Robotics clubs and school teams ask us for a ready-built autonomous mini sumo robot that wins matches and survives a season. We are a small sheet-metal and machining workshop and would build it ourselves.

1. Class rules: inside a 100 x 100 mm frame and no heavier than 500 g.
2. It must get under an opponent's front edge over at least 85 mm of its width, and push a 500 g opponent with at least 4 N on a dry ring.
3. Top speed without load: at least 2 m/s.
4. It must see an opponent at 500 mm ahead and to both sides, and see the ring's white border before its driven wheels reach it.
5. It must take these loads without lasting damage: 100 N head-on (a crash at 2 m/s), 15 N down on its front, and 15 N when thrown on its back.
6. One charge lasts a three-minute match, in halls up to 30 °C, even if it spends the match pushing against a blocked opponent.
7. Teams own chargers for three-cell 11.1 V lithium polymer packs with a two-pole JST RCY and a four-way JST XH plug. The robot must use such a pack.
8. Programs are loaded by USB micro-B, with plug bodies up to 10.6 x 8.5 mm. The wheels must not be able to start meanwhile.
9. At least six opening moves can be chosen at the ringside without a computer.
10. The battery, the front edge and any sensor can be changed with hand tools and without soldering.
11. We expect to build 120 a year. Parts and labour should stay under 200 euros a robot, and all tooling together under 1,000 euros.
12. We have no stamping press and no injection moulding, and one person assembles by hand.

## Design

**What the ring asks for**

The frame and the 500 g are fixed, so the contest is about grip. A push of 4 N is 2 N a wheel, or 0.030 N m on a 30 mm tyre. That is little for a gearmotor, but it needs weight on soft tyres. I aim at 460 g, which leaves 40 g for scatter.

**Layout**

| Choice | Taken | Alternative | Why the alternative loses |
|---|---|---|---|
| Drive | two wheels at the rear, front sliding on its blade | four driven wheels | a wheel (24 g) and gearmotor (21 g) weigh 45 g; two more sets make 550 g |
| Motors | in line, gearboxes inside the hubs | gearboxes outside solid hubs | 2 x 33 mm of motor and 2 x 23 mm of hub make 112 mm |
| Base | two layers of 2.28 mm steel, about 180 g | the same in aluminium | about 120 g lighter, so the push falls from 4.5 to 3.3 N |
| Edge support | 0.46 mm carrier under the blade | ramp carried on to the same place | its underside would lie 1.5 mm below the floor |
| Battery and board support | one print | injection moulding | a mould for this shape would take the whole tooling budget |

The blade edge lies 84 mm ahead of the axle and the stretched tyre reaches 15.35 mm behind it: 99.4 mm. The blade and its carrier are the widest pieces at 98 mm.

**Speed and push**

The gearmotors are bought: 6 V, 800 rpm, 25:1. On 11.1 V they turn at 800 x 11.1 / 6 = 1,480 rpm, or 2.3 m/s on a 30 mm tyre. On 6 V they would reach only 1.3 m/s.

About 70% of the weight rests on the tyres, some 3.2 N. With a grip coefficient of 1.4, an estimate for Shore A 10 silicone, they slip at 4.5 N, or 0.034 N m a wheel. The motors give about 0.05 N m per ampere: 0.035 N m at the bridges' limit of 0.7 A, so grip and motors are about level. A limit of 1.4 A would double the torque, but the tyres would slip first and the board would take four times the heat.

**Holding motors and wheels**

Each motor lies on its flat, with its axis 6 mm above the deck. One milled holder covers both. Its feet are screwed hard to the deck, and a rubber pad squeezed from 1.5 to 1.2 mm presses on each can with an estimated 100 N. On a flat 9.8 mm wide that resists 100 N x 4.9 mm = 0.49 N m, against 0.035 N m from the motor at its current limit.

The gearbox reaches 7.5 mm into the hub, so the tyre's middle is only 4 mm outside the gearbox face. The tyre's 22 mm bore is stretched onto a 23 mm seat between flanges.

**Getting under the opponent**

The deck's front is bent down 16.5°. With the chassis 2° nose down, the blade meets the floor at 18.5°. The ramp ends 10.5 mm behind the edge, 0.7 mm above the floor. The carrier goes on to 2.2 mm behind the edge. With 15 N at the very edge, the carrier alone sees 15 x 10.5 = 158 N mm on 98 x 0.46 mm, about 46 MPa. Thin double-sided tape holds the blade, so it can be set to the floor and replaced. Its ground edge cuts, so a guard covers it whenever the robot is off the ring: 100 mm of bought edge trim, at most 10 mm deep, that grips sheet of 0.5 to 2 mm. It is pushed over blade and carrier, together 0.84 mm thick, and stops short of the ramp. It reaches below the floor on which the robot stands and comes off before a match, so it goes in the box and isn't drawn.

**Seeing the opponent and the border**

Five sensors look ahead at 0, 15 and 30° to each side, and one looks out at each side. With three, the headings would lie 90° apart; here the widest gap in the front half, between 30° and the side, is 60°. A wedge tilts each housing up 3°, which leaves the front beam 1° above level.

Two bought reflective boards under the front corners read the border about 57 mm ahead of the axle. At 4.5 N of grip the robot brakes at 9.8 m/s², so from 2.3 m/s it needs 0.27 m. The program must search at about 1 m/s.

**Shell**

The shell is one folded sheet. Four tenons in deck slots take the head-on load once their 0.4 mm of play is used up, and two screws from below hold it down through welded lugs. At the top of an outer leg, 6.5 x 1.21 mm and 9.4 mm above the deck, 100 N on that leg alone gives about 590 MPa; shared by two such legs it gives 295. That rules out S235 and calls for S355. The horns stand above the battery's leads, so they meet the floor first at the rear.

**Pieces and how they are made**

Cost and the missing presses lead to laser-cut sheet and prints. The only mould is a simple one for the tyre.

| Piece | Material | Process, and what it asks |
|---|---|---|
| Deck | S235, 2.28 mm | laser, one bend, drill and tap; sensor recesses milled 0.8 mm |
| Bottom plate, battery door | S235, 2.28 mm | laser, countersink; 0.4 mm play leaves room for powder |
| Shell; two lugs | S355, 1.21 mm; S235, 3.04 mm | laser, four bends; lugs tapped after welding |
| Blade, blade carrier | spring steel | laser from hardened strip; blade edge ground |
| Motor holder | aluminium 6061-T6 | milled from three sides, anodised |
| Motor cover | DC01, 1.21 mm | laser, two bends |
| Hubs | aluminium 6061-T6 | turned; bore and tyre seat in one chucking |
| Tyres | silicone | two-part mould with a loose pin |
| Board carrier | PETG | printed; supports under the cradle's roof |
| Sensor housings | resin | printed, open back up |
| Main, processor and sensor boards | FR4 | board line |
| Motor pads, battery pads, line insulators | NBR, foam, PET | laser from sheet |

**Power, leads and the USB interlock**

The pack is 44 x 20 x 13.5 mm, 300 mAh. Its red plug bears 3 A, which sets the 3 A slow fuse. The board's heat sets the bridges' limits of 0.7 A; with 0.1 A for the logic the robot draws 2 x 0.7 + 0.1 = 1.5 A at most. The bare header doesn't key the plug, so two transistors block a reversed one. A monitor disconnects the loads at 8.7 V.

USB socket and power header are 7.1 mm apart. Half the largest USB plug and half a power plug need 5.3 + 3.15 = 8.45 mm, so the power plug must come out first. A plug body slimmer than 2 x (7.1 - 3.15) = 7.9 mm would still fit beside it. USB's own 5 V therefore turns on one more transistor, which pulls the monitor's input low, and the monitor cuts the battery off drives and logic. A diode ahead of the 5 V converter keeps USB's 5 V from running back through it to the bridges. The USB socket is tilted 14° to carry its plug over a cover screw.

Nine sensor leads end in keyed plugs under the board. They lie in loops, so the board lifts 25 mm on them. Motor leads leave through a slot in the holder.

**Assembly and service**

The board carrier goes on the deck first, then the bottom plate, on which the seven sensors stand. Line sensors, main board, drive unit, cover and wheels follow. The battery enters from below behind a two-screw door. Then come shell and blade, whose guard goes on at once, and last the battery is plugged in. Hot-melt glue lets a sensor be peeled out.

**Check against the brief**

| Need | Verdict |
|---|---|
| 100 x 100 mm | met: 98 x 99.4 mm; only 0.6 mm spare in length, so each blade must be set in a 100 mm frame |
| 500 g | met: 460 g |
| Get under 85 mm | met in width: 98 mm; whether it gets under is to be tested |
| Push 4 N | to be tested at the limit of 0.7 A: 4.5 N estimated at the tyres, less the drag of the blade under 30% of the weight, about 0.4 N at a friction coefficient of 0.3; if under 4 N is left, weight must move back to the tyres |
| 2 m/s | met at the pack's nominal 11.1 V: 2.3 m/s; missed below about 9.6 V, near the end of a charge, so the pack must be charged before each match |
| Opponent at 500 mm | to be tested |
| Border before the wheels | met driving forwards, unless nearly parallel to the border: 57 mm ahead, but stopping in time needs a slow search; missed in reverse, where nothing watches the border. The program must back up only over floor it has just crossed forwards; outside the tyres the frame leaves no room for more sensors, so will the buyer accept this and the nearly parallel case? |
| 100 N head-on | to be tested: one leg alone would yield, and the tenons' play decides how they share; unless two are shown to share it, the shell needs 1.6 mm sheet, which brings one leg to 340 MPa against 355 |
| 15 N on the front | met: 46 MPa, where hardened spring strip bears over 1,000 |
| 15 N on its back | to be tested: about 135 MPa if one side foot carries it all |
| Three-minute charge | met: 1.5 A x 0.05 h = 75 of 300 mAh |
| Blocked match at 30 °C | to be tested: at 1.4 A a motor the PETG posts would come to an estimated 66 °C in 25 °C air with both wheels stalled, and just past their 70 °C limit at 30 °C. The bridges' limit is therefore 0.7 A: 0.7 x 0.05 = 0.035 N m is about level with the 0.034 N m at which the tyres slip. A quarter of the heat leaves the posts at about 30 + 41 / 4 = 40 °C, or 51 °C if their rise only halves; the motors have yet to be run blocked for three minutes |
| Pack and plugs | met: the three-cell pack, 44 x 20 mm, lies in a cradle of 44.8 x 21.5 mm; its RCY plug fits the power header, and its XH plug hangs free for the charger |
| USB, wheels dead | met: a plug body wider than 7.9 mm can't go in beside the power plug, and with a slimmer one USB's own 5 V cuts the battery off; the largest plug passes about 0.5 mm over the cover screw |
| Six opening moves | met: three sliders give eight |
| Changes without soldering | met for battery and blade; to be tested for sensors, since the soldered motor leads let the board tip up at the front but not lift off; if the sensors' plugs can't be reached that way, the motor leads need plugs too |
| 200 euros, 1,000 euros tooling | not costed; served by laser-cut sheet, prints, bought gearmotors and a single mould. Prices for 120 a year and a timed assembly must settle it before release |
| Survive a season | not shown: gearmotors at 1.85 times their rated voltage and soft tyres need an endurance run |

These weak spots stay open:
- The motors run above their rated voltage. Their 0.035 N m may hold only in bursts, and 0.03 N m for long, which is less than slipping tyres ask. They must be tested blocked for three minutes at 0.7 A; if they fail, gearmotors with more steady torque are needed, since rests between pushes would miss the blocked match and a limit of 0.6 A would leave only 2 x 0.030 / 0.01535 = 3.9 N on the stretched tyres.
- Braking current bypasses the bridges' current sensing; only their overcurrent trip bounds it. The program must slow the motors in steps before it shorts them.
- The board's hottest copper is estimated at 45 + 65 / 4 = 61 °C in 45 °C air, against 110 °C at twice the current. Fingers come near it at the buttons; if it proves too hot to touch it must be covered.
- Only stretch keeps the tyres from turning on their hubs: an estimated 0.12 N m, against 0.034 N m when they slip on the ring. If they creep round, they must be glued.
- The tilted USB socket needs a soldering jig.
- Three board screws and a cover screw sit close to taller parts, which suits hand assembly only.

design.py (build123d, millimetres) builds the pieces and their assembly, and ends with product, the parts list, where each made piece names the folder of its shop programs. Its other words: bodies: what moves as one, the first standing still; joins: how the copies of a body hold; joints: a tree, each at 0 in the pose drawn; rolls: how it runs on the floor; cables: drawn only; order: each copy with the way it comes from, and how far; show: about six seconds of the product at work; along: threaded on before the wire is fixed; yearly: how many are made in a year; spec: the ratings, loads, sizes and flows of such a product; drives: what moves each axis. Part 1 of 2:

FILE: design.py
"""500 g class: two driven rear wheels, a blade in front, nine infrared sensors."""
from math import cos, radians, sin, tan

from build123d import *


# Chassis sizes count from the deck's top face under the wheel axis; the blade points to -y, the robot's left is +x.
WHEEL_D = 30
AXLE_Z = 6
PITCH = 2  # nose down, on tyres and blade edge
EDGE_AHEAD = 84  # wheel axis to blade edge, along the floor: 99.4 long over the stretched tyres, in the class's frame of 100
CHASSIS = Pos(0, 0, WHEEL_D / 2) * Rot(PITCH, 0, 0) * Pos(0, 0, -AXLE_Z)
PLATE = 2.28  # 13 gauge
SHEET = 1.21  # 18 gauge

# Threads: clearance hole (ISO 273), countersink (ISO 15065), pitch. All screws but the battery door's and the board's go in with medium threadlocker.
M2, M2_CLEAR, M2_SINK, M2_PITCH = 2, 2.4, 4.4, 0.4
M25, M25_CLEAR, M25_SINK, M25_PITCH = 2.5, 2.9, 5.5, 0.45
M3, M3_CLEAR, M3_SINK, M3_PITCH = 3, 3.4, 6.3, 0.5
M2_HEAD, M25_HEAD, M3_HEAD = 3.8, 4.7, 5.5  # countersunk heads, ISO 7046: flush in those countersinks

# Deck and bottom plate
BASE_W, BASE_REAR = 95.6, -21.7
TAIL_W, TAIL_END = 48, 14.6
GUSSET = [(40, BASE_REAR), (34, -15.7), (TAIL_W / 2, -15.7)]  # ahead of each tyre
BASE_CORNER_R = 0.5
RAMP_ANGLE, RAMP_BEND_R = 16.5, 2.3
RAMP_SHORT = 10.5  # the ramp ends this far behind the edge, just clear of the floor
BOTTOM_FRONT = -58.3
BOTTOM_SCREWS = [(s * x, y) for x, y in ((7, -47.7), (42, -26.5), (10, -14.5)) for s in (1, -1)]
BOTTOM_SINK = 5  # the heads lie 0.3 deep, clear of an opponent's blade
ACCESS_D = 5.5  # the shell's and the motor holder's screws come out through the bottom plate

# Blade, on a thin carrier that is a little wider than the ramp
BLADE_W, BLADE_DEPTH, BLADE_T, BLADE_BEVEL = 98, 17.5, 0.38, 15
BLADE_HOLE_D, BLADE_HOLE_X = 4, 38.8
CARRIER_DEPTH, CARRIER_T, CARRIER_SHORT = 20, 0.46, 2.2
EDGE = (CHASSIS.inverse() * Pos(0, -EDGE_AHEAD, 0)).position
BLADE = Pos(EDGE) * Rot(RAMP_ANGLE, 0, 0)
RAMP_END = (BLADE * Pos(0, RAMP_SHORT, -CARRIER_T)).position
RAMP_LENGTH = -RAMP_END.Z / sin(radians(RAMP_ANGLE))
RAMP_CREASE = RAMP_END.Y + RAMP_LENGTH * cos(radians(RAMP_ANGLE))
RAMP_SETBACK = (RAMP_BEND_R + PLATE) * tan(radians(RAMP_ANGLE / 2))

# Shell: each wall's foot (x, y), its turn from the front, and its lean
FRONT_WALL = (0, -62.8, 0, 23)
CORNER_WALL = (39.5, -62.8, 39, 30)
SIDE_WALL = (47, -55, 88.5, 24)
SHELL_BEND_R = 1.3
WINDOW_Z, SHOULDER_Z, NOTCH_Z, CREST_Z, DIP_Z = 9.4, 17, 4.2, 26, 21.5
FRONT_LEGS = [((4.4, 4.4), (11.5, 12.2)), ((19.7, 21.4), (26.2, 28.5))]  # x of each edge, at the window's top and at the foot
CREST_X, CREST_FLANK, CREST_R = (10, 21.4), (26, 20.5), 1.5
CORNER_LEG = [(37.4, WINDOW_Z), (40.5, 0.8), (42.4, 0.8), (41.5, NOTCH_Z)]  # x, z
SIDE_FOOT_Y = (-54.4, -45.6)
SIDE_Y, SIDE_WINDOW_W, SIDE_WINDOW_Z = -35.8, 9.6, 10.1
SKIRT_FRONT_Y, SKIRT_Z, SKIRT_REAR = -44, (2.2, 3.1), (-21.3, 4)
HORN_UNDER = [(-21.8, 12.5), (-10.5, 24.8), (7.8, 24.4)]  # y, z: an arc round the tyre
HORN_OVER = [(6, 31), (-8.5, 31.8), (-27.5, 23)]
HORN_R = 0.8

# The shell lifts off: a tenon under each front leg takes the knocks, a tapped lug inside each side holds it down
TENON_W, TENON_L, TENON_PLAY = 4, 1.5, 0.4
TENON_X = [(inner[1] + outer[1]) / 2 for inner, outer in FRONT_LEGS]
TENON_SLOTS = [s * x for x in TENON_X for s in (1, -1)]
TENON_SLOT_W, TENON_SLOT_L = TENON_W + 2 * TENON_PLAY, 2.8
TENON_STOP_Y = FRONT_WALL[1] + SHEET / cos(radians(FRONT_WALL[3])) + TENON_PLAY
LUG_T, LUG_W, LUG_L, LUG_END, LUG_ALONG = 3.04, 5, 9, 3.5, 8.5  # it ends behind the tip of the line sensor's screw
LUG_INSET = SHEET / cos(radians(SIDE_WALL[3])) + LUG_T * tan(radians(SIDE_WALL[3])) + LUG_W / 2
LUG_AT = (Pos(*SIDE_WALL[:2]) * Rot(0, 0, SIDE_WALL[2]) * Pos(LUG_ALONG, LUG_INSET)).position
SHELL_SCREWS = [(s * LUG_AT.X, LUG_AT.Y) for s in (1, -1)]

# Gearmotor
MOTOR_D, MOTOR_FLATS, MOTOR_CAN, GEARBOX_L, GEARBOX_PLATE = 15.5, 2 * AXLE_Z, 18.5, 11, 1
MOTOR_REAR_X = 3.5
MOTOR_FACE_X = MOTOR_REAR_X + MOTOR_CAN + GEARBOX_L
MOTOR_TAG_Y, MOTOR_TAG_L = 4.5, 2
SHAFT_D, SHAFT_FLAT, SHAFT_L = 3, 1, 11  # 3 mm D shaft, 2.5 over the flat
SHAFT_PLAY = 0.02

# Motor holder: its feet are screwed hard onto the deck, and only a rubber pad presses on each can
HOLDER_FRONT, HOLDER_REAR = -13.5, 13.2
CHANNEL_W, CHANNEL_Z, CHANNEL_LEAD_IN = 15.7, 11.4, 0.5
SEAT_W, SEAT_Z, SEAT_CORNER_R, SEAT_PLAY = 14.4, MOTOR_FLATS + 0.1, 2.5, 0.25
SEAT_L = MOTOR_CAN + GEARBOX_PLATE + 2 * SEAT_PLAY  # between the stop in the middle and a lip outside the gearbox's rear plate
SEAT_X = MOTOR_REAR_X + (MOTOR_CAN + GEARBOX_PLATE) / 2
MOTOR_PAD_L, MOTOR_PAD_W, MOTOR_PAD_T, MOTOR_PAD_SQUEEZE = 13, 6, 1.5, 0.3  # about 100 N on each can
PAD_ROOM_L, PAD_ROOM_W, PAD_ROOM_Z = 16, 8, MOTOR_FLATS + MOTOR_PAD_T - MOTOR_PAD_SQUEEZE
SCALLOP_R, SCALLOP_Y = 3.3, -12.8
LEAD_SLOT_W = 6
HOLDER_THREAD, COVER_THREAD = 7, 6

# Motor cover
COVER_Z, COVER_FRONT, COVER_CREASE = 19, -9.5, 4.5
COVER_SLOPE, COVER_BEND_R, COVER_HEM_Z, COVER_GAP = 40, 1.3, 0.5, 0.3
EAR_PITCH, EAR_Y, EAR_R, EAR_BLEND = 12.2, -10.6, 3.7, 1
EAR_SINK = 5  # the heads stand a little proud of the thin sheet
COVER_SCREWS = [(k * EAR_PITCH, EAR_Y) for k in (-1.5, -0.5, 0.5, 1.5)]
HOLDER_SCREWS = [(s * 1.5 * EAR_PITCH, y) for y in (EAR_Y, -EAR_Y) for s in (1, -1)]
HOLDER_TOP = COVER_Z - SHEET
HOLDER_CREASE = COVER_CREASE - 1

# Wheel
HUB_X, HUB_W = 25.5, 23
FLANGE_D, FLANGE_T, HUB_CHAMFER, HUB_RIM_R = 26, 1.5, 0.5, 1
TYRE_SEAT_D = 23
DISH_D, DISH_FLOOR_D, DISH_DEPTH = 20, 7, 3
HUB_ROOM_D, HUB_ROOM_DEPTH = 19, 9  # takes the gearbox
HUB_HOLE_D, HUB_HOLE_R = 2.5, 7
HUB_HOLE_ANGLES = [group + step for group in (60, 180, 300) for step in (-27, 0, 27)]
SET_SCREW_Z, SET_SCREW_L, KEY_HOLE_D = 14.5, 8, 2  # the 1.5 mm key reaches it through the tyre
TYRE_W, TYRE_EDGE_R = HUB_W - 2 * FLANGE_T, 0.5
TYRE_BORE = TYRE_SEAT_D - 1  # stretched on, it holds 0.12 N m and grows to 30.7, which EDGE_AHEAD allows for; it is drawn as moulded

# Main board: its origin is the middle of its underside
BOARD_W, BOARD_D, BOARD_T, BOARD_CORNER_R = 73.6, 28.4, 1.6, 3
BOARD_Y, BOARD_Z, BOARD_TILT = -36.2, 15.2, 8
BOARD = Pos(0, BOARD_Y, BOARD_Z) * Rot(BOARD_TILT, 0, 0)
BOARD_HOLE_D, POST_X, POST_V = 2.7, 33.2, 11
BOARD_SCREWS = [(s * POST_X, v) for v in (-POST_V, POST_V) for s in (1, -1)]
PLATED_HOLES = [(-15.4, 3.7), (15.4, 3.7), (-19.2, -8.3)]
PIN_PITCH, PIN, PIN_HOLE_D = 2.54, 0.64, 1  # 2.54 mm headers
POWER_HEADER_AT, POWER_HEADER_RISE = (12.7, 11.6), 12
USB_AT, USB_W, USB_L, USB_H, USB_WALL = (19.8, 10), 7.5, 5, 2.45, 0.3  # USB micro-B; its place is the lower edge of its back
USB_RISE = 14  # soldered mouth up in a jig, so that the standard's largest plug, 10.6 x 8.5, passes over the cover's screw
USB_PITCH, USB_LEG_L, USB_HOLE_D = 0.65, 2.2, 1.2
USB_LEGS = [(s * (USB_W - USB_WALL) / 2, y) for y in (0.8, 2.8) for s in (1, -1)]
USB_HOLES = [(x, y + BOARD_T / 2 * tan(radians(USB_RISE))) for x, y in USB_LEGS]
MOTOR_HEADER_AT = (27.4, 11)
SENSOR_SOCKETS = [(0, -11), (7, -11), (-7, -11), (14, -11), (-14, -11), (26.7, -2), (-26.7, -2), (26.7, -7.4), (-26.7, -7.4)]  # underneath
SOCKET_W, SOCKET_D, SOCKET_H, SOCKET_PITCH = 5, 2.9, 4.25, 1  # JST SH, three ways
SH_PLUG_W, SH_PLUG_D, SH_PLUG_IN, SH_PLUG_OUT = 4, 1.9, 3.2, 1.8
PLUG_GRIP = 0.04
BUTTON_PITCH, BUTTON_W, BUTTON_D, BUTTON_H, BUTTON_TOP = 5.1, 4, 4.4, 1.5, 2.5
BUTTONS = [(-23 - k * BUTTON_PITCH, -4.7) for k in range(3)]
TACTIC_AT, TACTIC_W, TACTIC_D, TACTIC_H = (23.9, -3.3), 9.2, 6.7, 3
SLIDER, SLIDER_TRAVEL, SLIDER_SUNK = 1.2, 2, 1

# Processor module
MODULE_W, MODULE_D, MODULE_T, MODULE_AT = 22.4, 17.8, 1, (-1.4, 3.3)
MODULE_HOLE_D = 0.9
MODULE_PADS = (  # anticlockwise from the rear of its -x edge
    [(-MODULE_W / 2, (3 - k) * PIN_PITCH) for k in range(7)]
    + [((k - 3.5) * PIN_PITCH, -MODULE_D / 2) for k in range(8)]
    + [(MODULE_W / 2, (k - 3) * PIN_PITCH) for k in range(7)]
    + [((3.5 - k) * PIN_PITCH, MODULE_D / 2) for k in range(8)]
)

# Opponent sensors: the middle of each face (x, y) and its turn from the front
SENSORS = [(0, -57.4, 0), (14.7, -56.4, 15), (-14.7, -56.4, -15), (28.8, -55.4, 30), (-28.8, -55.4, -30), (43, SIDE_Y, 90), (-43, SIDE_Y, -90)]
HOUSING_W, HOUSING_H = 8.8, 11.2
HOUSING_D, HOUSING_WALL, HOUSING_ROOM = 6, 0.7, 1.7
RECEIVER_X, RECEIVER_Z, EMITTER_X, EMITTER_Z, EYE = 1.25, 8.2, 1.7, 3.1, 1.3
BAFFLE_Z, LEDGE = 4.1, 0.3
SENSOR_BOARD_W, SENSOR_BOARD_H, SENSOR_BOARD_T = 7.2, 9.6, 0.8
SENSOR_PAD_PITCH, SENSOR_PAD_Y, SENSOR_PAD_D = 1.8, -0.4, 0.6
SENSOR_RISE = 3  # a wedge under each housing keeps its beam off the floor
POCKET_PLAY = 0.2

# Line sensors, under the front corners; the origin is the middle one of the three pads
LINE_AT, LINE_TURN = (43.3, -60.3), 33
LINE_W, LINE_L, LINE_T, LINE_END, LINE_HOLE, LINE_HOLE_D = 7.6, 12.7, 1, 1.1, 9.4, 2.2
LINE_SLOT_W, LINE_SLOT_L, LINE_SLOT_R, LINE_SLOT_Y = 3.4, 6.4, 0.8, 0.6  # the lead's plug passes through it
LINE_PLAY = 0.5
LINE_RECESS_PLAY, LINE_RECESS_R = 0.7, 1.7  # the board's square corners clear the recess's round ones once it is coated
LINE_RECESS = 0.8  # milled into the deck, so that sensor and screw lie 0.25 and 0.35 inside the bottom plate
LINE_RECESS_W, LINE_RECESS_L, LINE_RECESS_Y = LINE_W + 2 * LINE_RECESS_PLAY, LINE_L + 2 * LINE_RECESS_PLAY, LINE_L / 2 - LINE_END
LINE_PLACES = [Pos(s * LINE_AT[0], LINE_AT[1]) * Rot(0, 0, s * LINE_TURN) for s in (1, -1)]
LINE_SCREWS = [tuple((place * Pos(0, LINE_HOLE)).position)[:2] for place in LINE_PLACES]
FILM = 0.125

# Battery: it goes in from below, between three foam pads in a cradle
BATTERY_L, BATTERY_W, BATTERY_H, BATTERY_R, BATTERY_Y = 44, 20, 13.5, 2, -32
BATTERY_TOP = BATTERY_H - PLATE
PAD_L, PAD_W, PAD_T, PAD_FITTED, PAD_Z = 28, 8, 1, 0.75, 5
CRADLE_L, CRADLE_W, CRADLE_H = BATTERY_L + 0.8, BATTERY_W + 2 * PAD_FITTED, BATTERY_TOP + PAD_FITTED  # inside
CRADLE_WALL, CRADLE_ROOF, CRADLE_R, CRADLE_LEAD_IN = 1.5, 1.2, 0.5, 0.5
BAY_L, BAY_W, BAY_R = CRADLE_L + 2 * CRADLE_LEAD_IN, CRADLE_W + 2 * CRADLE_LEAD_IN, 1.5  # the deck's edge stands back behind the cradle's walls
LEAD_GAP_X, LEAD_GAP_Y = (-27.5, -10), -28  # the pack's leads and plugs pass at its right rear corner
DOOR_L, DOOR_R, DOOR_PLAY, DOOR_SINK = 70, 5, 0.4, 6.6  # the play leaves room for the powder on both edges
DOOR_SCREWS = [(s * 30, BATTERY_Y) for s in (1, -1)]

# Board carrier: the battery's cradle and the board's four posts in one
POST_D, INSERT_D, INSERT_L, WING_T = 6.4, 3.5, 4, 2
POST_FEET = [tuple((BOARD * Pos(x, v, 0)).position)[:2] for x, v in BOARD_SCREWS]
INSERT_PLACES = [Location((x, y, 0), (180, 0, 0)) for x, y in POST_FEET] + [BOARD * Pos(x, v) for x, v in BOARD_SCREWS]

# The battery's plugs
BALANCE_AT = (3, -17.4, 12.8)
RCY_NOSE, RCY_GRIP = (5.3, 7.5, 2.9), (6.3, 4.5, 4)  # JST RCY
HEADER_MOUTH = Pos(0, 1.5, PIN_PITCH / 2 + 0.2) * Rot(POWER_HEADER_RISE, 0, 0)

UP = (Align.CENTER, Align.CENTER, Align.MIN)
DOWN = (Align.CENTER, Align.CENTER, Align.MAX)
AHEAD = (Align.CENTER, Align.MIN)


def both_sides(half):
    """A closed outline from its +x half."""
    return [*half, *((-x, y) for x, y in reversed(half))]


def base_half(front):
    return [(BASE_W / 2, front), (BASE_W / 2, BASE_REAR), *GUSSET, (TAIL_W / 2, TAIL_END)]


def lead_gap_sketch(rear):
    with BuildSketch() as gap:
        with Locations((LEAD_GAP_X[0], LEAD_GAP_Y)):
            RectangleRounded(LEAD_GAP_X[1] - LEAD_GAP_X[0], rear - LEAD_GAP_Y, BAY_R, align=(Align.MIN, Align.MIN))
    return gap.sketch


def line_slot_sketch():
    """The line sensors' wires come up here."""
    with BuildSketch() as slots:
        with Locations(*(place * Pos(0, LINE_SLOT_Y) for place in LINE_PLACES)):
            RectangleRounded(LINE_SLOT_L, LINE_SLOT_W, LINE_SLOT_R)
    return slots.sketch


def deck_sketch(front):
    """The deck in the flat, as far ahead as front."""
    with BuildSketch() as level:
        Polygon(*both_sides(base_half(front)), align=None)
        fillet([v for v in level.vertices() if v.Y > front + 1], BASE_CORNER_R)
        with Locations((0, BATTERY_Y)):  # battery bay
            RectangleRounded(BAY_L, BAY_W, BAY_R, mode=Mode.SUBTRACT)
        add(lead_gap_sketch(BATTERY_Y + BAY_W / 2), mode=Mode.SUBTRACT)
        for x, y, turn in SENSORS:  # sensor pockets: each housing is pushed against the rear wall; those at the sides are open to the edge
            ahead = BASE_W / 2 - abs(x) + 1 if abs(turn) == 90 else 2 * POCKET_PLAY
            with Locations(Pos(x, y) * Rot(0, 0, turn) * Pos(0, -ahead)):
                Rectangle(HOUSING_W + 2 * POCKET_PLAY, ahead + HOUSING_D + PLATE * tan(radians(SENSOR_RISE)), align=AHEAD, mode=Mode.SUBTRACT)
        add(line_slot_sketch(), mode=Mode.SUBTRACT)
        with Locations(*((x, TENON_STOP_Y - TENON_SLOT_L / 2) for x in TENON_SLOTS)):
            Rectangle(TENON_SLOT_W, TENON_SLOT_L, mode=Mode.SUBTRACT)
    return level.sketch


def make_deck():
    start = RAMP_CREASE + RAMP_SETBACK
    bend = Axis((0, start, -PLATE - RAMP_BEND_R), (1, 0, 0))
    root = Plane((0, start, -PLATE / 2), x_dir=(1, 0, 0), z_dir=(0, -1, 0))
    ramp = Plane(Pos(bend.position) * Rot(RAMP_ANGLE, 0, 0) * Pos(-bend.position) * root.location)
    with BuildPart() as deck:
        extrude(deck_sketch(start), amount=PLATE, dir=(0, 0, -1))
        with BuildSketch(root):
            Rectangle(BASE_W, PLATE)
            with Locations(*((x, 0) for x in TENON_SLOTS)):
                Rectangle(TENON_SLOT_W, PLATE, mode=Mode.SUBTRACT)
        revolve(axis=bend, revolution_arc=RAMP_ANGLE)
        with BuildSketch(ramp):
            Rectangle(BASE_W, PLATE)
        extrude(amount=RAMP_LENGTH - RAMP_SETBACK)
        with BuildSketch(ramp):  # all slots run on through the bend
            with Locations(*((x, 0) for x in TENON_SLOTS)):
                Rectangle(TENON_SLOT_W, 2 * PLATE)
        extrude(amount=TENON_SLOT_L - (TENON_STOP_Y - start) - radians(RAMP_ANGLE) * (RAMP_BEND_R + PLATE / 2), mode=Mode.SUBTRACT)
        extrude(line_slot_sketch(), amount=-2 * PLATE, mode=Mode.SUBTRACT)
        with BuildSketch(Plane.XY.offset(LINE_RECESS - PLATE)):
            with Locations(*(place * Pos(0, LINE_RECESS_Y) for place in LINE_PLACES)):
                RectangleRounded(LINE_RECESS_W, LINE_RECESS_L, LINE_RECESS_R)
        extrude(amount=-PLATE, mode=Mode.SUBTRACT)
        with Locations(*(Location((x, y, -PLATE), (180, 0, 0)) for x, y in HOLDER_SCREWS + POST_FEET + SHELL_SCREWS)):
            CounterSinkHole(M25_CLEAR / 2, M25_SINK / 2, PLATE, counter_sink_angle=90)
        with Locations(*BOTTOM_SCREWS, *LINE_SCREWS):
            Hole(M2 / 2, PLATE)
        with Locations(*DOOR_SCREWS):
            Hole(M3 / 2, PLATE)
    return deck.part


def bottom_sketch():
    with BuildSketch() as plate:
        Polygon(*both_sides(base_half(BOTTOM_FRONT)), align=None)
        fillet([v for v in plate.vertices() if v.Y > BOTTOM_FRONT + 1], BASE_CORNER_R)
        with Locations(*LINE_PLACES):  # room for the line sensors
            with Locations((0, (LINE_L - LINE_END + LINE_PLAY) / 2 - LINE_END)):
                RectangleRounded(LINE_W + 2 * LINE_PLAY, LINE_L + LINE_END + LINE_PLAY, BASE_CORNER_R, mode=Mode.SUBTRACT)
        with Locations((0, BATTERY_Y)):  # for the battery door
            RectangleRounded(DOOR_L + 2 * DOOR_PLAY, BAY_W + 2 * DOOR_PLAY, DOOR_R + DOOR_PLAY, mode=Mode.SUBTRACT)
        with Locations(*SHELL_SCREWS, *HOLDER_SCREWS):
            Circle(ACCESS_D / 2, mode=Mode.SUBTRACT)
        with Locations(*HOLDER_SCREWS[2:]):  # the rear two are open to the edge
            Rectangle(ACCESS_D, TAIL_END, align=AHEAD, mode=Mode.SUBTRACT)
    return plate.sketch


def make_bottom_plate():
    with BuildPart() as plate:
        extrude(bottom_sketch(), amount=PLATE, dir=(0, 0, -1))
        with Locations(*(Location((x, y, -PLATE), (180, 0, 0)) for x, y in BOTTOM_SCREWS)):
            CounterSinkHole(M2_CLEAR / 2, BOTTOM_SINK / 2, PLATE, counter_sink_angle=90)
    return plate.part


def door_sketch():
    with BuildSketch() as door:
        with Locations((0, BATTERY_Y)):
            RectangleRounded(DOOR_L, BAY_W, DOOR_R)
    return door.sketch


def make_battery_door():
    with BuildPart() as door:
        extrude(door_sketch(), amount=-PLATE)
        with Locations(*(Location((x, y, -PLATE), (180, 0, 0)) for x, y in DOOR_SCREWS)):
            CounterSinkHole(M3_CLEAR / 2, DOOR_SINK / 2, PLATE, counter_sink_angle=90)
    return door.part


def carrier_sketch():
    with BuildSketch() as carrier:
        Rectangle(BLADE_W, CARRIER_DEPTH, align=AHEAD)
    return carrier.sketch


def make_blade_carrier():
    with BuildPart() as carrier:
        extrude(carrier_sketch(), amount=CARRIER_T)
    return carrier.part


def blade_sketch():
    with BuildSketch() as blade:
        Rectangle(BLADE_W, BLADE_DEPTH, align=AHEAD)
        with Locations((BLADE_HOLE_X, BLADE_DEPTH / 2)):
            Circle(BLADE_HOLE_D / 2, mode=Mode.SUBTRACT)
    return blade.sketch


def make_blade():
    with BuildPart() as blade:
        extrude(blade_sketch(), amount=BLADE_T)
        split(bisect_by=Plane.XY.rotated((BLADE_BEVEL, 0, 0)), keep=Keep.BOTTOM)
    return blade.part


def wall(x, y, turn, lean):
    """The outer face of a shell wall: x runs along its foot, y up its slope."""
    return Plane(Pos(x, y) * Rot(0, 0, turn) * Rot(90 - lean, 0, 0))


def on_wall(plane, z, x=None, y=None):
    """The wall's point at height z and at the given x or y, in the wall's own coordinates."""
    up = z / plane.y_dir.Z
    start = plane.origin + plane.y_dir * up
    return Vector((x - start.X) / plane.x_dir.X if y is None else (y - start.Y) / plane.x_dir.Y, up)


class Fold:
    """The bend from one wall to the next, between two heights."""

    def __init__(self, first, second, low, high):
        self.first, self.angle = first, first.z_dir.get_angle(second.z_dir)
        along = first.z_dir.cross(second.z_dir).normalized()
        foot = first.origin + first.x_dir * ((second.origin - first.origin).dot(second.z_dir) / first.x_dir.dot(second.z_dir))
        corner = [foot + along * (z / along.Z) for z in (low, high)]
        setback = (SHELL_BEND_R + SHEET) * tan(radians(self.angle / 2))
        self.across = along.cross(first.z_dir)
        self.start = [p - self.across * setback for p in corner]
        self.leaves = [first.to_local_coords(p) for p in self.start]
        self.reaches = [second.to_local_coords(p + along.cross(second.z_dir) * setback) for p in corner]
        self.axis = Axis(self.start[0] - first.z_dir * (SHELL_BEND_R + SHEET), along)


FRONT, CORNER, SIDE = wall(*FRONT_WALL), wall(*CORNER_WALL), wall(*SIDE_WALL)
FOLDS = [Fold(FRONT, CORNER, WINDOW_Z, SHOULDER_Z), Fold(CORNER, SIDE, NOTCH_Z, SHOULDER_Z)]


def near(shape, *points):
    return [min(shape.vertices(), key=lambda v: (Vector(v) - p).length) for p in points]


def front_sketch():
    def at(x, z):
        return on_wall(FRONT, z, x=x)

    foot = SHEET * FRONT.z_dir.Z  # the inner edge stands on the deck
    legs = [p for inner, outer in FRONT_LEGS for p in (at(inner[0], WINDOW_Z), at(inner[1], foot), at(outer[1], foot), at(outer[0], WINDOW_Z))]
    crest = [at(x, CREST_Z) for x in CREST_X]
    with BuildSketch() as front:
        with BuildLine():
            Polyline(at(0, WINDOW_Z), *legs, *FOLDS[0].leaves)
            ThreePointArc(FOLDS[0].leaves[1], at(*CREST_FLANK), crest[1])
            Line(crest[1], crest[0])
            TangentArc(at(0, DIP_Z), crest[0], tangent=(1, 0))
            Line(at(0, DIP_Z), at(0, WINDOW_Z))
        make_face()
        fillet(near(front, *crest), CREST_R)
        with Locations(*(at(x, foot) for x in TENON_X)):
            Rectangle(TENON_W, 2 * TENON_L)
    return front.sketch


def corner_sketch():
    with BuildSketch() as corner:
        leg = [on_wall(CORNER, z, x=x) for x, z in CORNER_LEG]
        Polygon(FOLDS[0].reaches[0], *leg, *FOLDS[1].leaves, FOLDS[0].reaches[1], align=None)
    return corner.sketch


def side_sketch():
    def at(y, z):
        return on_wall(SIDE, z, y=y)

    foot = SHEET * SIDE.z_dir.Z
    front, rear = SIDE_Y - SIDE_WINDOW_W / 2, SIDE_Y + SIDE_WINDOW_W / 2
    skirt = [at(SKIRT_FRONT_Y, SKIRT_Z[0]), at(front, SKIRT_Z[0]), at(front, SIDE_WINDOW_Z), at(rear, SIDE_WINDOW_Z), at(rear, SKIRT_Z[1]), at(*SKIRT_REAR)]
    under, over = [at(*p) for p in HORN_UNDER], [at(*p) for p in HORN_OVER]
    with BuildSketch() as side:
        with BuildLine():
            Polyline(over[2], *reversed(FOLDS[1].reaches), *(at(y, foot) for y in SIDE_FOOT_Y), *skirt, under[0])
            ThreePointArc(*under)
            Line(under[2], over[0])
            ThreePointArc(*over)
        make_face()
        fillet(near(side, under[2], over[0], skirt[0], skirt[-1]), HORN_R)
    return side.sketch


def make_shell():
    with BuildPart() as shell:
        for plane, sketch in ((FRONT, front_sketch()), (CORNER, corner_sketch()), (SIDE, side_sketch())):
            extrude(plane * sketch, amount=SHEET, dir=-plane.z_dir)
        for fold in FOLDS:
            with BuildSketch(Plane(fold.start[0], x_dir=fold.axis.direction, z_dir=fold.across)):
                Rectangle((fold.start[1] - fold.start[0]).length, SHEET, align=(Align.MIN, Align.MAX))
            revolve(axis=fold.axis, revolution_arc=fold.angle)
        mirror(about=Plane.YZ)
    return shell.part


def lug_sketch():
    with BuildSketch() as lug:
        with Locations((0, LUG_END - LUG_L / 2)):
            RectangleRounded(LUG_W, LUG_L, BASE_CORNER_R)
    return lug.sketch


def make_shell_lug():
    with BuildPart() as lug:
        extrude(lug_sketch(), amount=LUG_T)
        Hole(M25 / 2)
    return lug.part


def holder_sketch():
    with BuildSketch() as plan:
        with Locations((0, HOLDER_FRONT)):
            Rectangle(TAIL_W, HOLDER_REAR - HOLDER_FRONT, align=AHEAD)
        with Locations((0, SCALLOP_Y - SCALLOP_R)):  # leaves a boss under each ear of the cover
            with GridLocations(EAR_PITCH, 0, 5, 1):
                SlotOverall(4 * SCALLOP_R, 2 * SCALLOP_R, rotation=90, mode=Mode.SUBTRACT)
    return plan.sketch


def make_motor_holder():
    slope = Plane(Pos(0, HOLDER_CREASE, HOLDER_TOP) * Rot(-COVER_SLOPE, 0, 0))
    with BuildPart() as holder:
        extrude(holder_sketch(), amount=HOLDER_TOP)
        split(bisect_by=slope, keep=Keep.BOTTOM)
        with BuildSketch(Plane.YZ):
            Polygon(*both_sides([(CHANNEL_W / 2 + CHANNEL_LEAD_IN, 0), (CHANNEL_W / 2, CHANNEL_LEAD_IN), (CHANNEL_W / 2, CHANNEL_Z)]), align=None)
        extrude(amount=TAIL_W / 2, both=True, mode=Mode.SUBTRACT)
        for length, width, roof in ((SEAT_L, SEAT_W, SEAT_Z), (PAD_ROOM_L, PAD_ROOM_W, PAD_ROOM_Z)):
            with BuildSketch():
                with GridLocations(2 * SEAT_X, 0, 2, 1):
                    RectangleRounded(length, width, SEAT_CORNER_R)
            extrude(amount=roof, mode=Mode.SUBTRACT)
        Box(LEAD_SLOT_W, -HOLDER_FRONT, CHANNEL_Z, align=(Align.CENTER, Align.MAX, Align.MIN), mode=Mode.SUBTRACT)
        with Locations(*HOLDER_SCREWS):
            Hole(M25 / 2, HOLDER_THREAD)
        with Locations(*((x, y, HOLDER_TOP) for x, y in COVER_SCREWS)):
            Hole(M3 / 2, COVER_THREAD)
    return holder.part


def make_motor_pad():
    with BuildPart() as pad:
        with BuildSketch():
            RectangleRounded(MOTOR_PAD_L, MOTOR_PAD_W, BASE_CORNER_R)
        extrude(amount=MOTOR_PAD_T)
    return pad.part


COVER_REAR = HOLDER_REAR + COVER_GAP + SHEET
COVER_KNEE_Z = COVER_Z - (COVER_REAR - COVER_CREASE) * tan(radians(COVER_SLOPE))
COVER_SETBACKS = [(COVER_BEND_R + SHEET) * tan(radians(angle / 2)) for angle in (COVER_SLOPE, 90 - COVER_SLOPE)]


def cover_sketch(rear):
    """The cover's top with its four ears, as far back as rear."""
    with BuildSketch() as top:
        with Locations((0, COVER_FRONT)):
            Rectangle(TAIL_W, rear - COVER_FRONT, align=AHEAD)
        with Locations(*COVER_SCREWS):
            Circle(EAR_R)
        fillet([v for v in top.vertices() if abs(v.Y - COVER_FRONT) < 0.01 and abs(v.X) < TAIL_W / 2 - 0.01], EAR_BLEND)
    return top.sketch


def make_motor_cover():
    slope = radians(COVER_SLOPE)
    start = COVER_CREASE - COVER_SETBACKS[0]
    outside = [(start - 1, COVER_Z), (COVER_CREASE, COVER_Z), (COVER_REAR, COVER_KNEE_Z), (COVER_REAR, COVER_HEM_Z)]
    inside = [(COVER_REAR - SHEET, COVER_HEM_Z), (COVER_REAR - SHEET, COVER_KNEE_Z - SHEET * tan(radians(45) - slope / 2)), (COVER_CREASE - SHEET * tan(slope / 2), HOLDER_TOP), (start - 1, HOLDER_TOP)]
    with BuildPart() as cover:
        extrude(Pos(0, 0, HOLDER_TOP) * cover_sketch(start), amount=SHEET, dir=(0, 0, 1))
        with BuildSketch(Plane.YZ) as back:
            Polygon(*reversed(outside + inside), align=None)
            fillet(near(back, *map(Vector, outside[1:3])), COVER_BEND_R + SHEET)
            fillet(near(back, *map(Vector, inside[1:3])), COVER_BEND_R)
        extrude(amount=TAIL_W / 2, both=True)
        with Locations(*((x, y, COVER_Z) for x, y in COVER_SCREWS)):
            CounterSinkHole(M3_CLEAR / 2, EAR_SINK / 2, SHEET, counter_sink_angle=90)
    return cover.part


def motor_section():
    with BuildSketch() as section:
        Circle(MOTOR_D / 2)
        Rectangle(MOTOR_FLATS, MOTOR_D, mode=Mode.INTERSECT)
    return section.sketch


def gear_sketch(d, teeth):
    """A wheel inside the bought gearbox."""
    with BuildSketch() as gear:
        Circle(d / 2 - 0.5)
        with PolarLocations(d / 2 - 0.5, teeth):
            Rectangle(1, 0.4)
    return gear.sketch


def make_motor():
    """The gearmotor's origin is the middle of its front plate; the shaft points to +z."""
    rear = -GEARBOX_L - MOTOR_CAN
    with BuildPart() as motor:
        extrude(Pos(0, 0, -GEARBOX_L) * motor_section(), amount=-MOTOR_CAN)
        with Locations((0, 0, rear)):
            Cylinder(2.5, 1, align=DOWN)  # rear bearing
            with GridLocations(0, 2 * MOTOR_TAG_Y, 1, 2):
                Box(1.8, 0.4, MOTOR_TAG_L, align=DOWN)  # solder tags
        with Locations((0, 0, -GEARBOX_L)):
            Cylinder(0.75, 1.2, align=UP)
        extrude(Pos(0, 0, 1.2 - GEARBOX_L) * gear_sketch(3.4, 9), amount=1.5)  # pinion
    return motor.part


def make_gearbox():
    with BuildPart() as box:
        for z, thick in ((-1.5, 1.5), (-6, GEARBOX_PLATE), (-GEARBOX_L, GEARBOX_PLATE)):  # front, middle and rear plate
            extrude(Pos(0, 0, z) * motor_section(), amount=thick)
        with Locations((4.2, 4.2, 0), (-4.2, -4.2, 0)):
            Cylinder(1.1, GEARBOX_L, align=DOWN)  # pillars
        with Locations((-2, 4.2, 0)):
            Cylinder(0.6, GEARBOX_L, align=DOWN)  # arbor of the cluster gears
        extrude(Pos(-2, 4.2, -9.6) * gear_sketch(5.8, 17), amount=1)
        extrude(Pos(-2, 4.2, -8) * gear_sketch(5.8, 17), amount=1.4)
        extrude(Pos(-2, 4.2, -4.5) * gear_sketch(3, 8), amount=2.5)
        Cylinder(2.5, 0.8, align=UP)  # bronze bush
        Hole(SHAFT_D / 2 + SHAFT_PLAY, 6)
        with Locations((0, 0, -GEARBOX_L)):
            Hole(2, GEARBOX_PLATE)
    return box.part


def make_output_shaft():
    with BuildPart() as shaft:
        with Locations((0, 0, -6)):
            Cylinder((SHAFT_D - SHAFT_PLAY) / 2, SHAFT_L + 6, align=UP)
        with Locations((SHAFT_FLAT, 0, 1.5)):
            Box(SHAFT_D, SHAFT_D, SHAFT_L, align=(Align.MIN, Align.CENTER, Align.MIN), mode=Mode.SUBTRACT)
        extrude(Pos(0, 0, -4.95) * gear_sketch(6, 18), amount=3.4)
    return shaft.part


def make_hub():
    """The origin is the middle of the inner face; z points outward."""
    rim, seat, c = FLANGE_D / 2, TYRE_SEAT_D / 2, HUB_CHAMFER
    outside = [(rim - c, 0), (rim, c), (rim, FLANGE_T), (seat, FLANGE_T), (seat, HUB_W - FLANGE_T), (rim, HUB_W - FLANGE_T), (rim, HUB_W)]
    dish = [(DISH_D / 2, HUB_W), (DISH_FLOOR_D / 2, HUB_W - DISH_DEPTH), (SHAFT_D / 2, HUB_W - DISH_DEPTH)]
    room = [(SHAFT_D / 2, HUB_ROOM_DEPTH + c), (SHAFT_D / 2 + c, HUB_ROOM_DEPTH), (HUB_ROOM_D / 2, HUB_ROOM_DEPTH), (HUB_ROOM_D / 2, c), (HUB_ROOM_D / 2 + c, 0)]
    with BuildPart() as hub:
        with BuildSketch(Plane.XZ) as section:
            Polygon(*outside, *dish, *room, align=None)
            fillet(near(section, Vector(outside[-1])), HUB_RIM_R)
        revolve()
        with Locations(*(Rot(0, 0, angle) * Pos(HUB_HOLE_R, 0) for angle in HUB_HOLE_ANGLES)):
            Hole(HUB_HOLE_D / 2, HUB_W)
        with Locations(Pos(0, 0, SET_SCREW_Z) * Rot(0, 90, 0)):
            Cylinder(M3 / 2, rim, align=UP, mode=Mode.SUBTRACT)
    return hub.part


def make_tyre():
    with BuildPart() as tyre:
        with BuildSketch(Plane.XZ):
            with Locations((TYRE_BORE / 2, 0)):
                RectangleRounded((WHEEL_D - TYRE_BORE) / 2, TYRE_W, TYRE_EDGE_R, align=(Align.MIN, Align.MIN))
        revolve()
        with Locations(Pos(0, 0, SET_SCREW_Z - FLANGE_T) * Rot(0, 90, 0)):
            Cylinder(KEY_HOLE_D / 2, WHEEL_D, align=UP, mode=Mode.SUBTRACT)
    return tyre.part


def make_board_carrier():
    front, rear = (BATTERY_Y + s * (CRADLE_W / 2 + CRADLE_WALL) for s in (-1, 1))
    front_post, rear_post = POST_FEET[0][1], POST_FEET[2][1]
    with BuildPart() as carrier:
        with BuildSketch():
            with Locations(*POST_FEET):
                Circle(POST_D / 2)
        extrude(amount=BOARD_Z + POST_V)
        split(bisect_by=Plane(BOARD), keep=Keep.BOTTOM)
        with BuildSketch():  # a wing on each side ties two posts to the cradle
            Polygon(*both_sides([(CRADLE_L / 2, front), (POST_X, front_post), (POST_X + WING_T, front_post), (POST_X + WING_T, rear_post), (POST_X, rear_post), (CRADLE_L / 2, rear)]), align=None)
        extrude(amount=WING_T)
        with BuildSketch():
            with Locations((0, BATTERY_Y)):
                RectangleRounded(CRADLE_L + 2 * CRADLE_WALL, CRADLE_W + 2 * CRADLE_WALL, CRADLE_R + CRADLE_WALL)
        extrude(amount=CRADLE_H + CRADLE_ROOF)
        with BuildSketch():
            with Locations((0, BATTERY_Y)):
                RectangleRounded(CRADLE_L, CRADLE_W, CRADLE_R)
        extrude(amount=CRADLE_H, mode=Mode.SUBTRACT)
        chamfer(carrier.faces().sort_by(Axis.Z)[0].inner_wires()[0].edges(), CRADLE_LEAD_IN)
        extrude(lead_gap_sketch(rear + BAY_R), amount=CRADLE_H + CRADLE_ROOF, mode=Mode.SUBTRACT)
        with Locations(*DOOR_SCREWS):
            Hole(M3_CLEAR / 2, WING_T)
        with Locations(*INSERT_PLACES):
            Hole(INSERT_D / 2, INSERT_L + 1)
    return carrier.part


def make_insert():
    with BuildPart() as insert:
        Cylinder(INSERT_D / 2, INSERT_L, align=DOWN)
        Hole(M25 / 2)
    return insert.part


def header_pins(x, y):
    return [(x + s * PIN_PITCH / 2, y) for s in (-1, 1)]


def make_main_board():
    with BuildPart() as board:
        with BuildSketch():
            RectangleRounded(BOARD_W, BOARD_D, BOARD_CORNER_R)
            with Locations(*BOARD_SCREWS, *PLATED_HOLES):
                Circle(BOARD_HOLE_D / 2, mode=Mode.SUBTRACT)
            with Locations(*header_pins(*POWER_HEADER_AT)):
                Circle(PIN_HOLE_D / 2, mode=Mode.SUBTRACT)
            with Locations(USB_AT):
                with Locations(*USB_HOLES):
                    Circle(USB_HOLE_D / 2, mode=Mode.SUBTRACT)
        extrude(amount=BOARD_T)
    return board.part


def make_processor_module():
    with BuildPart() as module:
        with BuildSketch():
            Rectangle(MODULE_W, MODULE_D)
            with Locations(*MODULE_PADS):  # plated half holes
                Circle(MODULE_HOLE_D / 2, mode=Mode.SUBTRACT)
        extrude(amount=MODULE_T)
    return module.part


def make_power_header():
    """Angled header, 2.54 mm pitch; the origin lies on the board's top between its pins."""
    with BuildPart() as header:
        with Locations(*((x, 0, -BOARD_T - 1) for x, _ in header_pins(0, 0))):
            Box(PIN, PIN, BOARD_T + 1 + PIN_PITCH / 2 + 0.2, align=UP)
        with Locations(HEADER_MOUTH):
            Box(2 * PIN_PITCH, PIN_PITCH, PIN_PITCH - 0.1, align=(Align.CENTER, Align.MIN, Align.CENTER))
            with Locations(*(Pos(x, PIN_PITCH / 2, z) * Rot(0, 45, 0) for x in (-PIN_PITCH, 0, PIN_PITCH) for z in (0.05 - PIN_PITCH / 2, PIN_PITCH / 2 - 0.05))):
                Box(0.6, PIN_PITCH, 0.6, mode=Mode.SUBTRACT)  # notches at which the strip is snapped off
            with Locations(*((x, -1.8) for x, _ in header_pins(0, 0))):
                Box(PIN, 1.8 + PIN_PITCH + 6, PIN, align=(Align.CENTER, Align.MIN, Align.CENTER))
    return header.part


def usb_section(inset):
    w, h, c = USB_W / 2 - inset, USB_H - inset, 0.9 - 0.6 * inset
    with BuildSketch(Plane.XZ) as section:
        Polygon(*both_sides([(w - c, inset), (w, inset + c), (w, h)]), align=None)
        fillet(section.vertices().group_by(Axis.Y)[-1], 0.5 - inset)
    return section.sketch


def make_usb_socket():
    """USB micro-B; the mouth looks to +y."""
    along = (Align.CENTER, Align.MIN, Align.MIN)
    with BuildPart() as socket:
        extrude(usb_section(0), amount=USB_L, dir=(0, 1, 0))
        with Locations(*((x, y, -USB_LEG_L) for x, y in USB_LEGS)):
            Box(USB_WALL, 0.5, USB_LEG_L + USB_H / 2, align=UP)
        extrude(Pos(0, USB_L) * usb_section(USB_WALL), amount=3.5, dir=(0, -1, 0), mode=Mode.SUBTRACT)
        with Locations((0, 1, 1.25)):
            Box(5, 3.2, 0.6, align=along)  # tongue
        with Locations(*((s * 2.2, 2.6, USB_H - USB_WALL) for s in (1, -1))):
            Box(0.7, 1.2, USB_WALL, align=along, mode=Mode.SUBTRACT)  # windows for the plug's latches
        with Locations(*((k * USB_PITCH, -0.8, 0.2) for k in range(-2, 3))):
            Box(0.25, 1, 0.15, align=along)  # terminals
    return socket.part


def make_push_button():
    with BuildPart() as button:
        with BuildSketch():
            RectangleRounded(BUTTON_W, BUTTON_D, 0.4)
        extrude(amount=BUTTON_H)
        with GridLocations(2.15, BUTTON_D, 2, 2):
            Box(0.6, 0.8, 0.5, align=UP)  # terminals
    return button.part


def make_button_top():
    with BuildPart() as top:
        with BuildSketch():
            SlotOverall(BUTTON_D - 1.2, BUTTON_W - 1.6, rotation=90)
        extrude(amount=BUTTON_TOP - BUTTON_H)
        fillet(top.edges().group_by(Axis.Z)[-1], 0.3)
    return top.part


def make_tactic_switch():
    """Its three sliders choose the opening move."""
    with BuildPart() as switch:
        Box(TACTIC_W, TACTIC_D, TACTIC_H, align=UP)
        with GridLocations(PIN_PITCH, TACTIC_D, 3, 2):
            Box(0.7, 1.4, 1.2, align=UP)  # terminals
        with Locations((0, 0, TACTIC_H)):
            with GridLocations(PIN_PITCH, 0, 3, 1):
                Box(SLIDER, SLIDER + SLIDER_TRAVEL, SLIDER_SUNK, align=DOWN, mode=Mode.SUBTRACT)
    return switch.part


def make_tactic_slider():
    with BuildPart() as slider:
        Box(SLIDER, SLIDER, SLIDER_SUNK + 0.5, align=UP)
    return slider.part


def make_battery_plug():
    along = (Align.CENTER, Align.MIN, Align.CENTER)
    with BuildPart() as plug:
        Box(*RCY_NOSE, align=along)
        with Locations((0, RCY_NOSE[1])):
            Box(*RCY_GRIP, align=along)
        with Locations((0, 0, RCY_NOSE[2] / 2)):
            with GridLocations((RCY_NOSE[0] - 0.8) / 2, 0, 3, 1):
                Box(0.8, RCY_NOSE[1], 0.8, align=along)  # key ribs
        with Locations((0, RCY_NOSE[1] + 0.7, RCY_GRIP[2] / 2)):
            Box(RCY_GRIP[0] - 1.4, RCY_GRIP[1] - 1.4, 0.4, align=along, mode=Mode.SUBTRACT)  # hollow for the thumb
        with Locations(*header_pins(0, 0)):
            Box(PIN - PLUG_GRIP, 7, PIN - PLUG_GRIP, align=along, mode=Mode.SUBTRACT)
            with Locations((0, 1.5, RCY_NOSE[2] / 2)):
                Box(1.1, 3, 1.4, align=along, mode=Mode.SUBTRACT)  # windows of the contacts' latches
            with Locations((0, RCY_NOSE[1] + RCY_GRIP[1] - 1)):
                Box(2, 1, 2.2, align=along, mode=Mode.SUBTRACT)
    return plug.part


def make_balance_plug():
    """JST XH, four ways; the wires enter at x = 0."""
    along = (Align.MIN, Align.CENTER, Align.CENTER)
    with BuildPart() as plug:
        Box(7.5, 4.1, 11.2, align=along)
        with Locations((0, 0.4)):
            Box(1, 4.9, 12.4, align=along)
        with Locations(*((0, 0, (k - 1.5) * 2.5) for k in range(4))):
            Box(1, 2, 1.8, align=along, mode=Mode.SUBTRACT)
            with Locations((5.5, 0)):
                Box(2, 0.9, 0.9, align=along, mode=Mode.SUBTRACT)
    return plug.part


def make_sensor_socket():
    with BuildPart() as socket:
        Box(SOCKET_W, SOCKET_D, SOCKET_H, align=UP)
        with Locations((0, 0, SOCKET_H)):
            Box(SH_PLUG_W, SH_PLUG_D, SH_PLUG_IN, align=DOWN, mode=Mode.SUBTRACT)
    return socket.part


def make_sensor_plug():
    with BuildPart() as plug:
        Box(SH_PLUG_W + PLUG_GRIP, SH_PLUG_D + PLUG_GRIP, SH_PLUG_IN, align=DOWN)
        Box(SOCKET_W, SOCKET_D, SH_PLUG_OUT, align=UP)
    return plug.part

def make_sensor_housing():
    """The origin is the middle of the face's lower edge; the sensor looks to -y."""
    inner_w, inner_h = HOUSING_W - 2 * HOUSING_WALL, HOUSING_H - 2 * HOUSING_WALL
    face = Plane.XZ.offset(-HOUSING_WALL)
    with BuildPart() as housing:
        Box(HOUSING_W, HOUSING_D, HOUSING_H, align=(Align.CENTER, Align.MIN, Align.MIN))
        with BuildSketch(Plane.YZ):  # wedge
            Polygon((0, 0), (0, -HOUSING_D * tan(radians(SENSOR_RISE))), (HOUSING_D, 0), align=None)
        extrude(amount=HOUSING_W / 2, both=True)
        with BuildSketch(face.offset(-HOUSING_ROOM)):  # the board's seat, open at the back
            with Locations((0, HOUSING_H / 2)):
                Rectangle(inner_w, inner_h)
        extrude(amount=-HOUSING_D, mode=Mode.SUBTRACT)
        with BuildSketch(face):  # a baffle parts the receiver's room from the emitters'
            with Locations((0, HOUSING_H / 2)):
                Rectangle(inner_w - 2 * LEDGE, inner_h - 2 * LEDGE)
            with Locations((0, BAFFLE_Z)):
                Rectangle(inner_w, HOUSING_WALL, mode=Mode.SUBTRACT)
        extrude(amount=-HOUSING_ROOM, mode=Mode.SUBTRACT)
        with BuildSketch(face):
            with Locations(*((s * x, z) for x, z in ((RECEIVER_X, RECEIVER_Z), (EMITTER_X, EMITTER_Z)) for s in (1, -1))):
                Rectangle(EYE, EYE)
        extrude(amount=HOUSING_WALL, mode=Mode.SUBTRACT)
    return housing.part


def make_sensor_board():
    with BuildPart() as board:
        Box(SENSOR_BOARD_W, SENSOR_BOARD_H, SENSOR_BOARD_T, align=UP)
        with Locations((0, SENSOR_PAD_Y)):
            with GridLocations(SENSOR_PAD_PITCH, 0, 3, 1):
                Hole(SENSOR_PAD_D / 2)
    return board.part


def line_sketch():
    with BuildSketch() as outline:
        with Locations((0, -LINE_END)):
            Rectangle(LINE_W, LINE_L, align=AHEAD)
        with Locations((0, LINE_HOLE)):
            Circle(LINE_HOLE_D / 2, mode=Mode.SUBTRACT)
    return outline.sketch


def make_line_sensor():
    with BuildPart() as sensor:
        extrude(line_sketch(), amount=-LINE_T)
        with GridLocations(PIN_PITCH, 0, 3, 1):
            Hole(PIN_HOLE_D / 2)
        with Locations((0, 3.6, -LINE_T)):
            Box(3.6, 2.9, 1.7, align=DOWN)  # QRE1113 reflective sensor
            with GridLocations(5.8, 0, 2, 1):
                Box(0.8, 1.6, 0.5, align=DOWN)  # resistors
    return sensor.part


def line_film_sketch():
    with BuildSketch() as film:
        add(line_sketch())
        Rectangle(LINE_W, 2 * LINE_END, mode=Mode.SUBTRACT)
    return film.sketch


def make_line_insulator():
    with BuildPart() as film:
        extrude(line_film_sketch(), amount=-FILM)
    return film.part


def make_battery():
    with BuildPart() as pack:
        Box(BATTERY_L, BATTERY_W, BATTERY_H, align=UP)
        fillet(pack.edges(), BATTERY_R)
    return pack.part


def make_battery_pad():
    with BuildPart() as pad:
        with BuildSketch():
            RectangleRounded(PAD_L, PAD_W, BASE_CORNER_R)
        extrude(amount=PAD_T)
    return pad.part


def cross_recess(top, span, depth):
    with BuildPart() as recess:
        for turn in (0, 90):
            with BuildSketch(Plane.XZ.rotated((0, 0, turn))):
                Polygon((-span / 2, top), (-span / 8, top - depth), (span / 8, top - depth), (span / 2, top), align=None)
            extrude(amount=span / 9, both=True)
    return recess.part


def countersunk_screw(d, head, sink, length):
    """ISO 7046; the origin is the middle of the head's top."""
    with BuildPart() as screw:
        with BuildSketch(Plane.XZ):
            Polygon((0, 0), (0, -length), (0.4 * d, -length), (d / 2, 0.1 * d - length), (d / 2, (d - sink) / 2), (head / 2, (head - sink) / 2), (head / 2, 0), align=None)
        revolve()
        add(cross_recess(0, 1.05 * d, 0.55 * d), mode=Mode.SUBTRACT)
    return screw.part


def pan_screw(d, head, height, length):
    """ISO 7045; the origin is the middle of the bearing face."""
    with BuildPart() as screw:
        Cylinder(head / 2, height, align=UP)
        fillet(screw.edges().sort_by(Axis.Z)[-1], height / 2)
        Cylinder(d / 2, length, align=DOWN)
        chamfer(screw.edges().sort_by(Axis.Z)[0], 0.12 * d)
        add(cross_recess(height, 1.15 * d, 0.6 * d), mode=Mode.SUBTRACT)
    return screw.part


def make_cover_screw():
    return countersunk_screw(M3, M3_HEAD, M3_SINK, 6)


def make_bottom_screw():
    return countersunk_screw(M2, M2_HEAD, M2_SINK, 4)


def make_shell_screw():
    return countersunk_screw(M25, M25_HEAD, M25_SINK, 5)


def make_holder_screw():
    return countersunk_screw(M25, M25_HEAD, M25_SINK, 8)


def make_door_screw():
    return countersunk_screw(M3, M3_HEAD, M3_SINK, 5)


def make_post_screw():
    return countersunk_screw(M25, M25_HEAD, M25_SINK, 6)


def make_board_screw():
    return pan_screw(M25, 5, 2.1, 5)


def make_line_screw():
    return pan_screw(M2, 4, 1.6, 3)


def make_set_screw():
    with BuildPart() as screw:
        Cylinder(M3 / 2, SET_SCREW_L, align=DOWN)
        chamfer(screw.edges().sort_by(Axis.Z)[0], 0.35)
        with BuildSketch():
            RegularPolygon(0.75, 6, major_radius=False)
        extrude(amount=-2, mode=Mode.SUBTRACT)
    return screw.part


# Places, in the chassis
FLIP = Rot(180, 0, 0)
LUGS = [Pos(x, y) * Rot(0, 0, s * (SIDE_WALL[2] - 90)) for s, (x, y) in zip((1, -1), SHELL_SCREWS)]
AXLES = [Pos(0, 0, AXLE_Z) * Rot(0, 0, turn) * Rot(0, 90, 0) for turn in (0, 180)]  # left, right: z points outward
MOTORS = [axle * Pos(0, 0, MOTOR_FACE_X) for axle in AXLES]
HUBS = [axle * Pos(0, 0, HUB_X) for axle in AXLES]
HOUSINGS = [Pos(x, y, HOUSING_D * sin(radians(SENSOR_RISE)) - PLATE) * Rot(0, 0, turn) * Rot(-SENSOR_RISE, 0, 0) for x, y, turn in SENSORS]
SENSOR_BOARDS = [place * Pos(0, HOUSING_WALL + HOUSING_ROOM + SENSOR_BOARD_T, HOUSING_H / 2) * Rot(90, 0, 0) for place in HOUSINGS]
LINE_SENSORS = [place * Pos(0, 0, LINE_RECESS - PLATE - FILM) for place in LINE_PLACES]
BOARD_TOP = BOARD * Pos(0, 0, BOARD_T)
SOCKETS = [BOARD * Pos(x, v) * FLIP for x, v in SENSOR_SOCKETS]
POWER_HEADER = BOARD_TOP * Pos(*POWER_HEADER_AT)
USB = BOARD_TOP * Pos(*USB_AT) * Rot(USB_RISE, 0, 0)
TACTIC = BOARD_TOP * Pos(*TACTIC_AT)
BATTERY_PLUG = POWER_HEADER * HEADER_MOUTH * Pos(0, PIN_PITCH)
BATTERY_PADS = [  # in front, behind and above
    Pos(0, BATTERY_Y - CRADLE_W / 2, PAD_Z) * Rot(-90, 0, 0),
    Pos(LEAD_GAP_X[1] + 1 + PAD_L / 2, BATTERY_Y + CRADLE_W / 2, PAD_Z) * Rot(90, 0, 0),
    Pos(0, LEAD_GAP_Y - 1 - PAD_W / 2, CRADLE_H) * FLIP,
]


def seated(standard, sink):
    """A screw's place over a face whose countersink isn't the standard's."""
    return Pos(0, 0, (standard - sink) / 2)


def spot(place, x=0, y=0, z=0):
    return (place * Pos(x, y, z)).position


def headings(way):
    heads = [(b - a).normalized() for a, b in zip(way, way[1:])]
    return [heads[0], *((a + b).normalized() for a, b in zip(heads, heads[1:])), heads[-1]]


def lead(d, colour, *points):
    """A wire through points in the chassis."""
    way = [spot(CHASSIS, *p) for p in points]
    return {"d": d, "finish": f"{colour} plastic", "through": [["chassis", [round(v, 2) for v in p], [round(v, 3) for v in h]] for p, h in zip(way, headings(way))]}


def battery_leads():
    end, face, mouth, top = -BATTERY_L / 2, BATTERY_Y + BATTERY_W / 2, RCY_NOSE[1] + RCY_GRIP[1], BATTERY_TOP - BATTERY_R
    red = [(end, -26.5, top), (-25.5, -25.7, 9.7), (-28, -22.2, 12), (-27.6, -18.8, 16.5), (-24.5, -17.2, 22), (-16.5, -15.5, 25), (-8, -12.3, 27), (0, -9, 28), (6.5, -6.5, 28)]
    black = [(end, -24.2, top), (-24, -23.6, 9.8), (-25.2, -20.8, 12.5), (-24.4, -18.5, 16.5), (-21.3, -18, 20.3), (-14, -16.5, 22.8), (-6.5, -13.3, 24.3), (2.5, -8.5, 25), (9.5, -5, 25.3)]
    power = [lead(2, colour, *way, spot(BATTERY_PLUG, x, mouth + 1.5), spot(BATTERY_PLUG, x, mouth - 1)) for colour, way, (x, _) in zip(("red", "black"), (red, black), header_pins(0, 0))]
    x, y, z = BALANCE_AT
    balance = [lead(1.2, "red", (-18 + 1.4 * k, face, top), (-18.6 + 1.4 * k, -20, 13 - 0.3 * k), (-17 + 0.9 * k, -20.2 + 1.3 * (k % 2), 20.2 - 1.1 * k), (-9.5, -19.6 + 1.4 * (k % 2), 21 - 0.9 * k),
                    (x - 3.5, y - 0.6 + 1.2 * (k % 2), z + 4.7 - 2 * k), (x + 1, y, z + (1.5 - k) * 2.5)) for k in range(4)]
    return power + balance


def motor_leads(s, rise):
    """They leave by the holder's slot, and rise behind the board at the given distance from the middle."""
    tag = s * (MOTOR_REAR_X - MOTOR_TAG_L)
    inner, outer = (spot(BOARD_TOP, s * x, v, 4) for x, v in header_pins(*MOTOR_HEADER_AT))
    black = [(2.2, -9, 5.3), (2.2, -13.5, 4.5), (7, -16.8, 4), (rise - 4, -17.8, 4.5), (rise, -20.5, 10), (rise + 0.5, -21, 18.5), ((rise + abs(inner.X)) / 2 + 0.2, -22.8, 22.3)]
    red = [(1.5, 1, 3.3), (1.2, -6, 2.2), (1.2, -13.5, 2.2), (6, -17.5, 2.2), (rise - 3, -18, 2.6), (rise + 1.7, -20.5, 9.5), (rise + 2.1, -21, 18), ((rise + abs(outer.X)) / 2 + 1.5, -21.7, 22.3)]
    return [lead(1.2, colour, (tag, y, AXLE_Z), *((s * p[0], *p[1:]) for p in way), pin) for colour, y, way, pin in (("black", -MOTOR_TAG_Y, black, inner), ("red", MOTOR_TAG_Y, red, outer))]


CORES = (("black", 1), ("brown", 0), ("blue", -1))  # signal, +5 V, ground: toward +x, in the middle and toward -x on every sensor and every socket
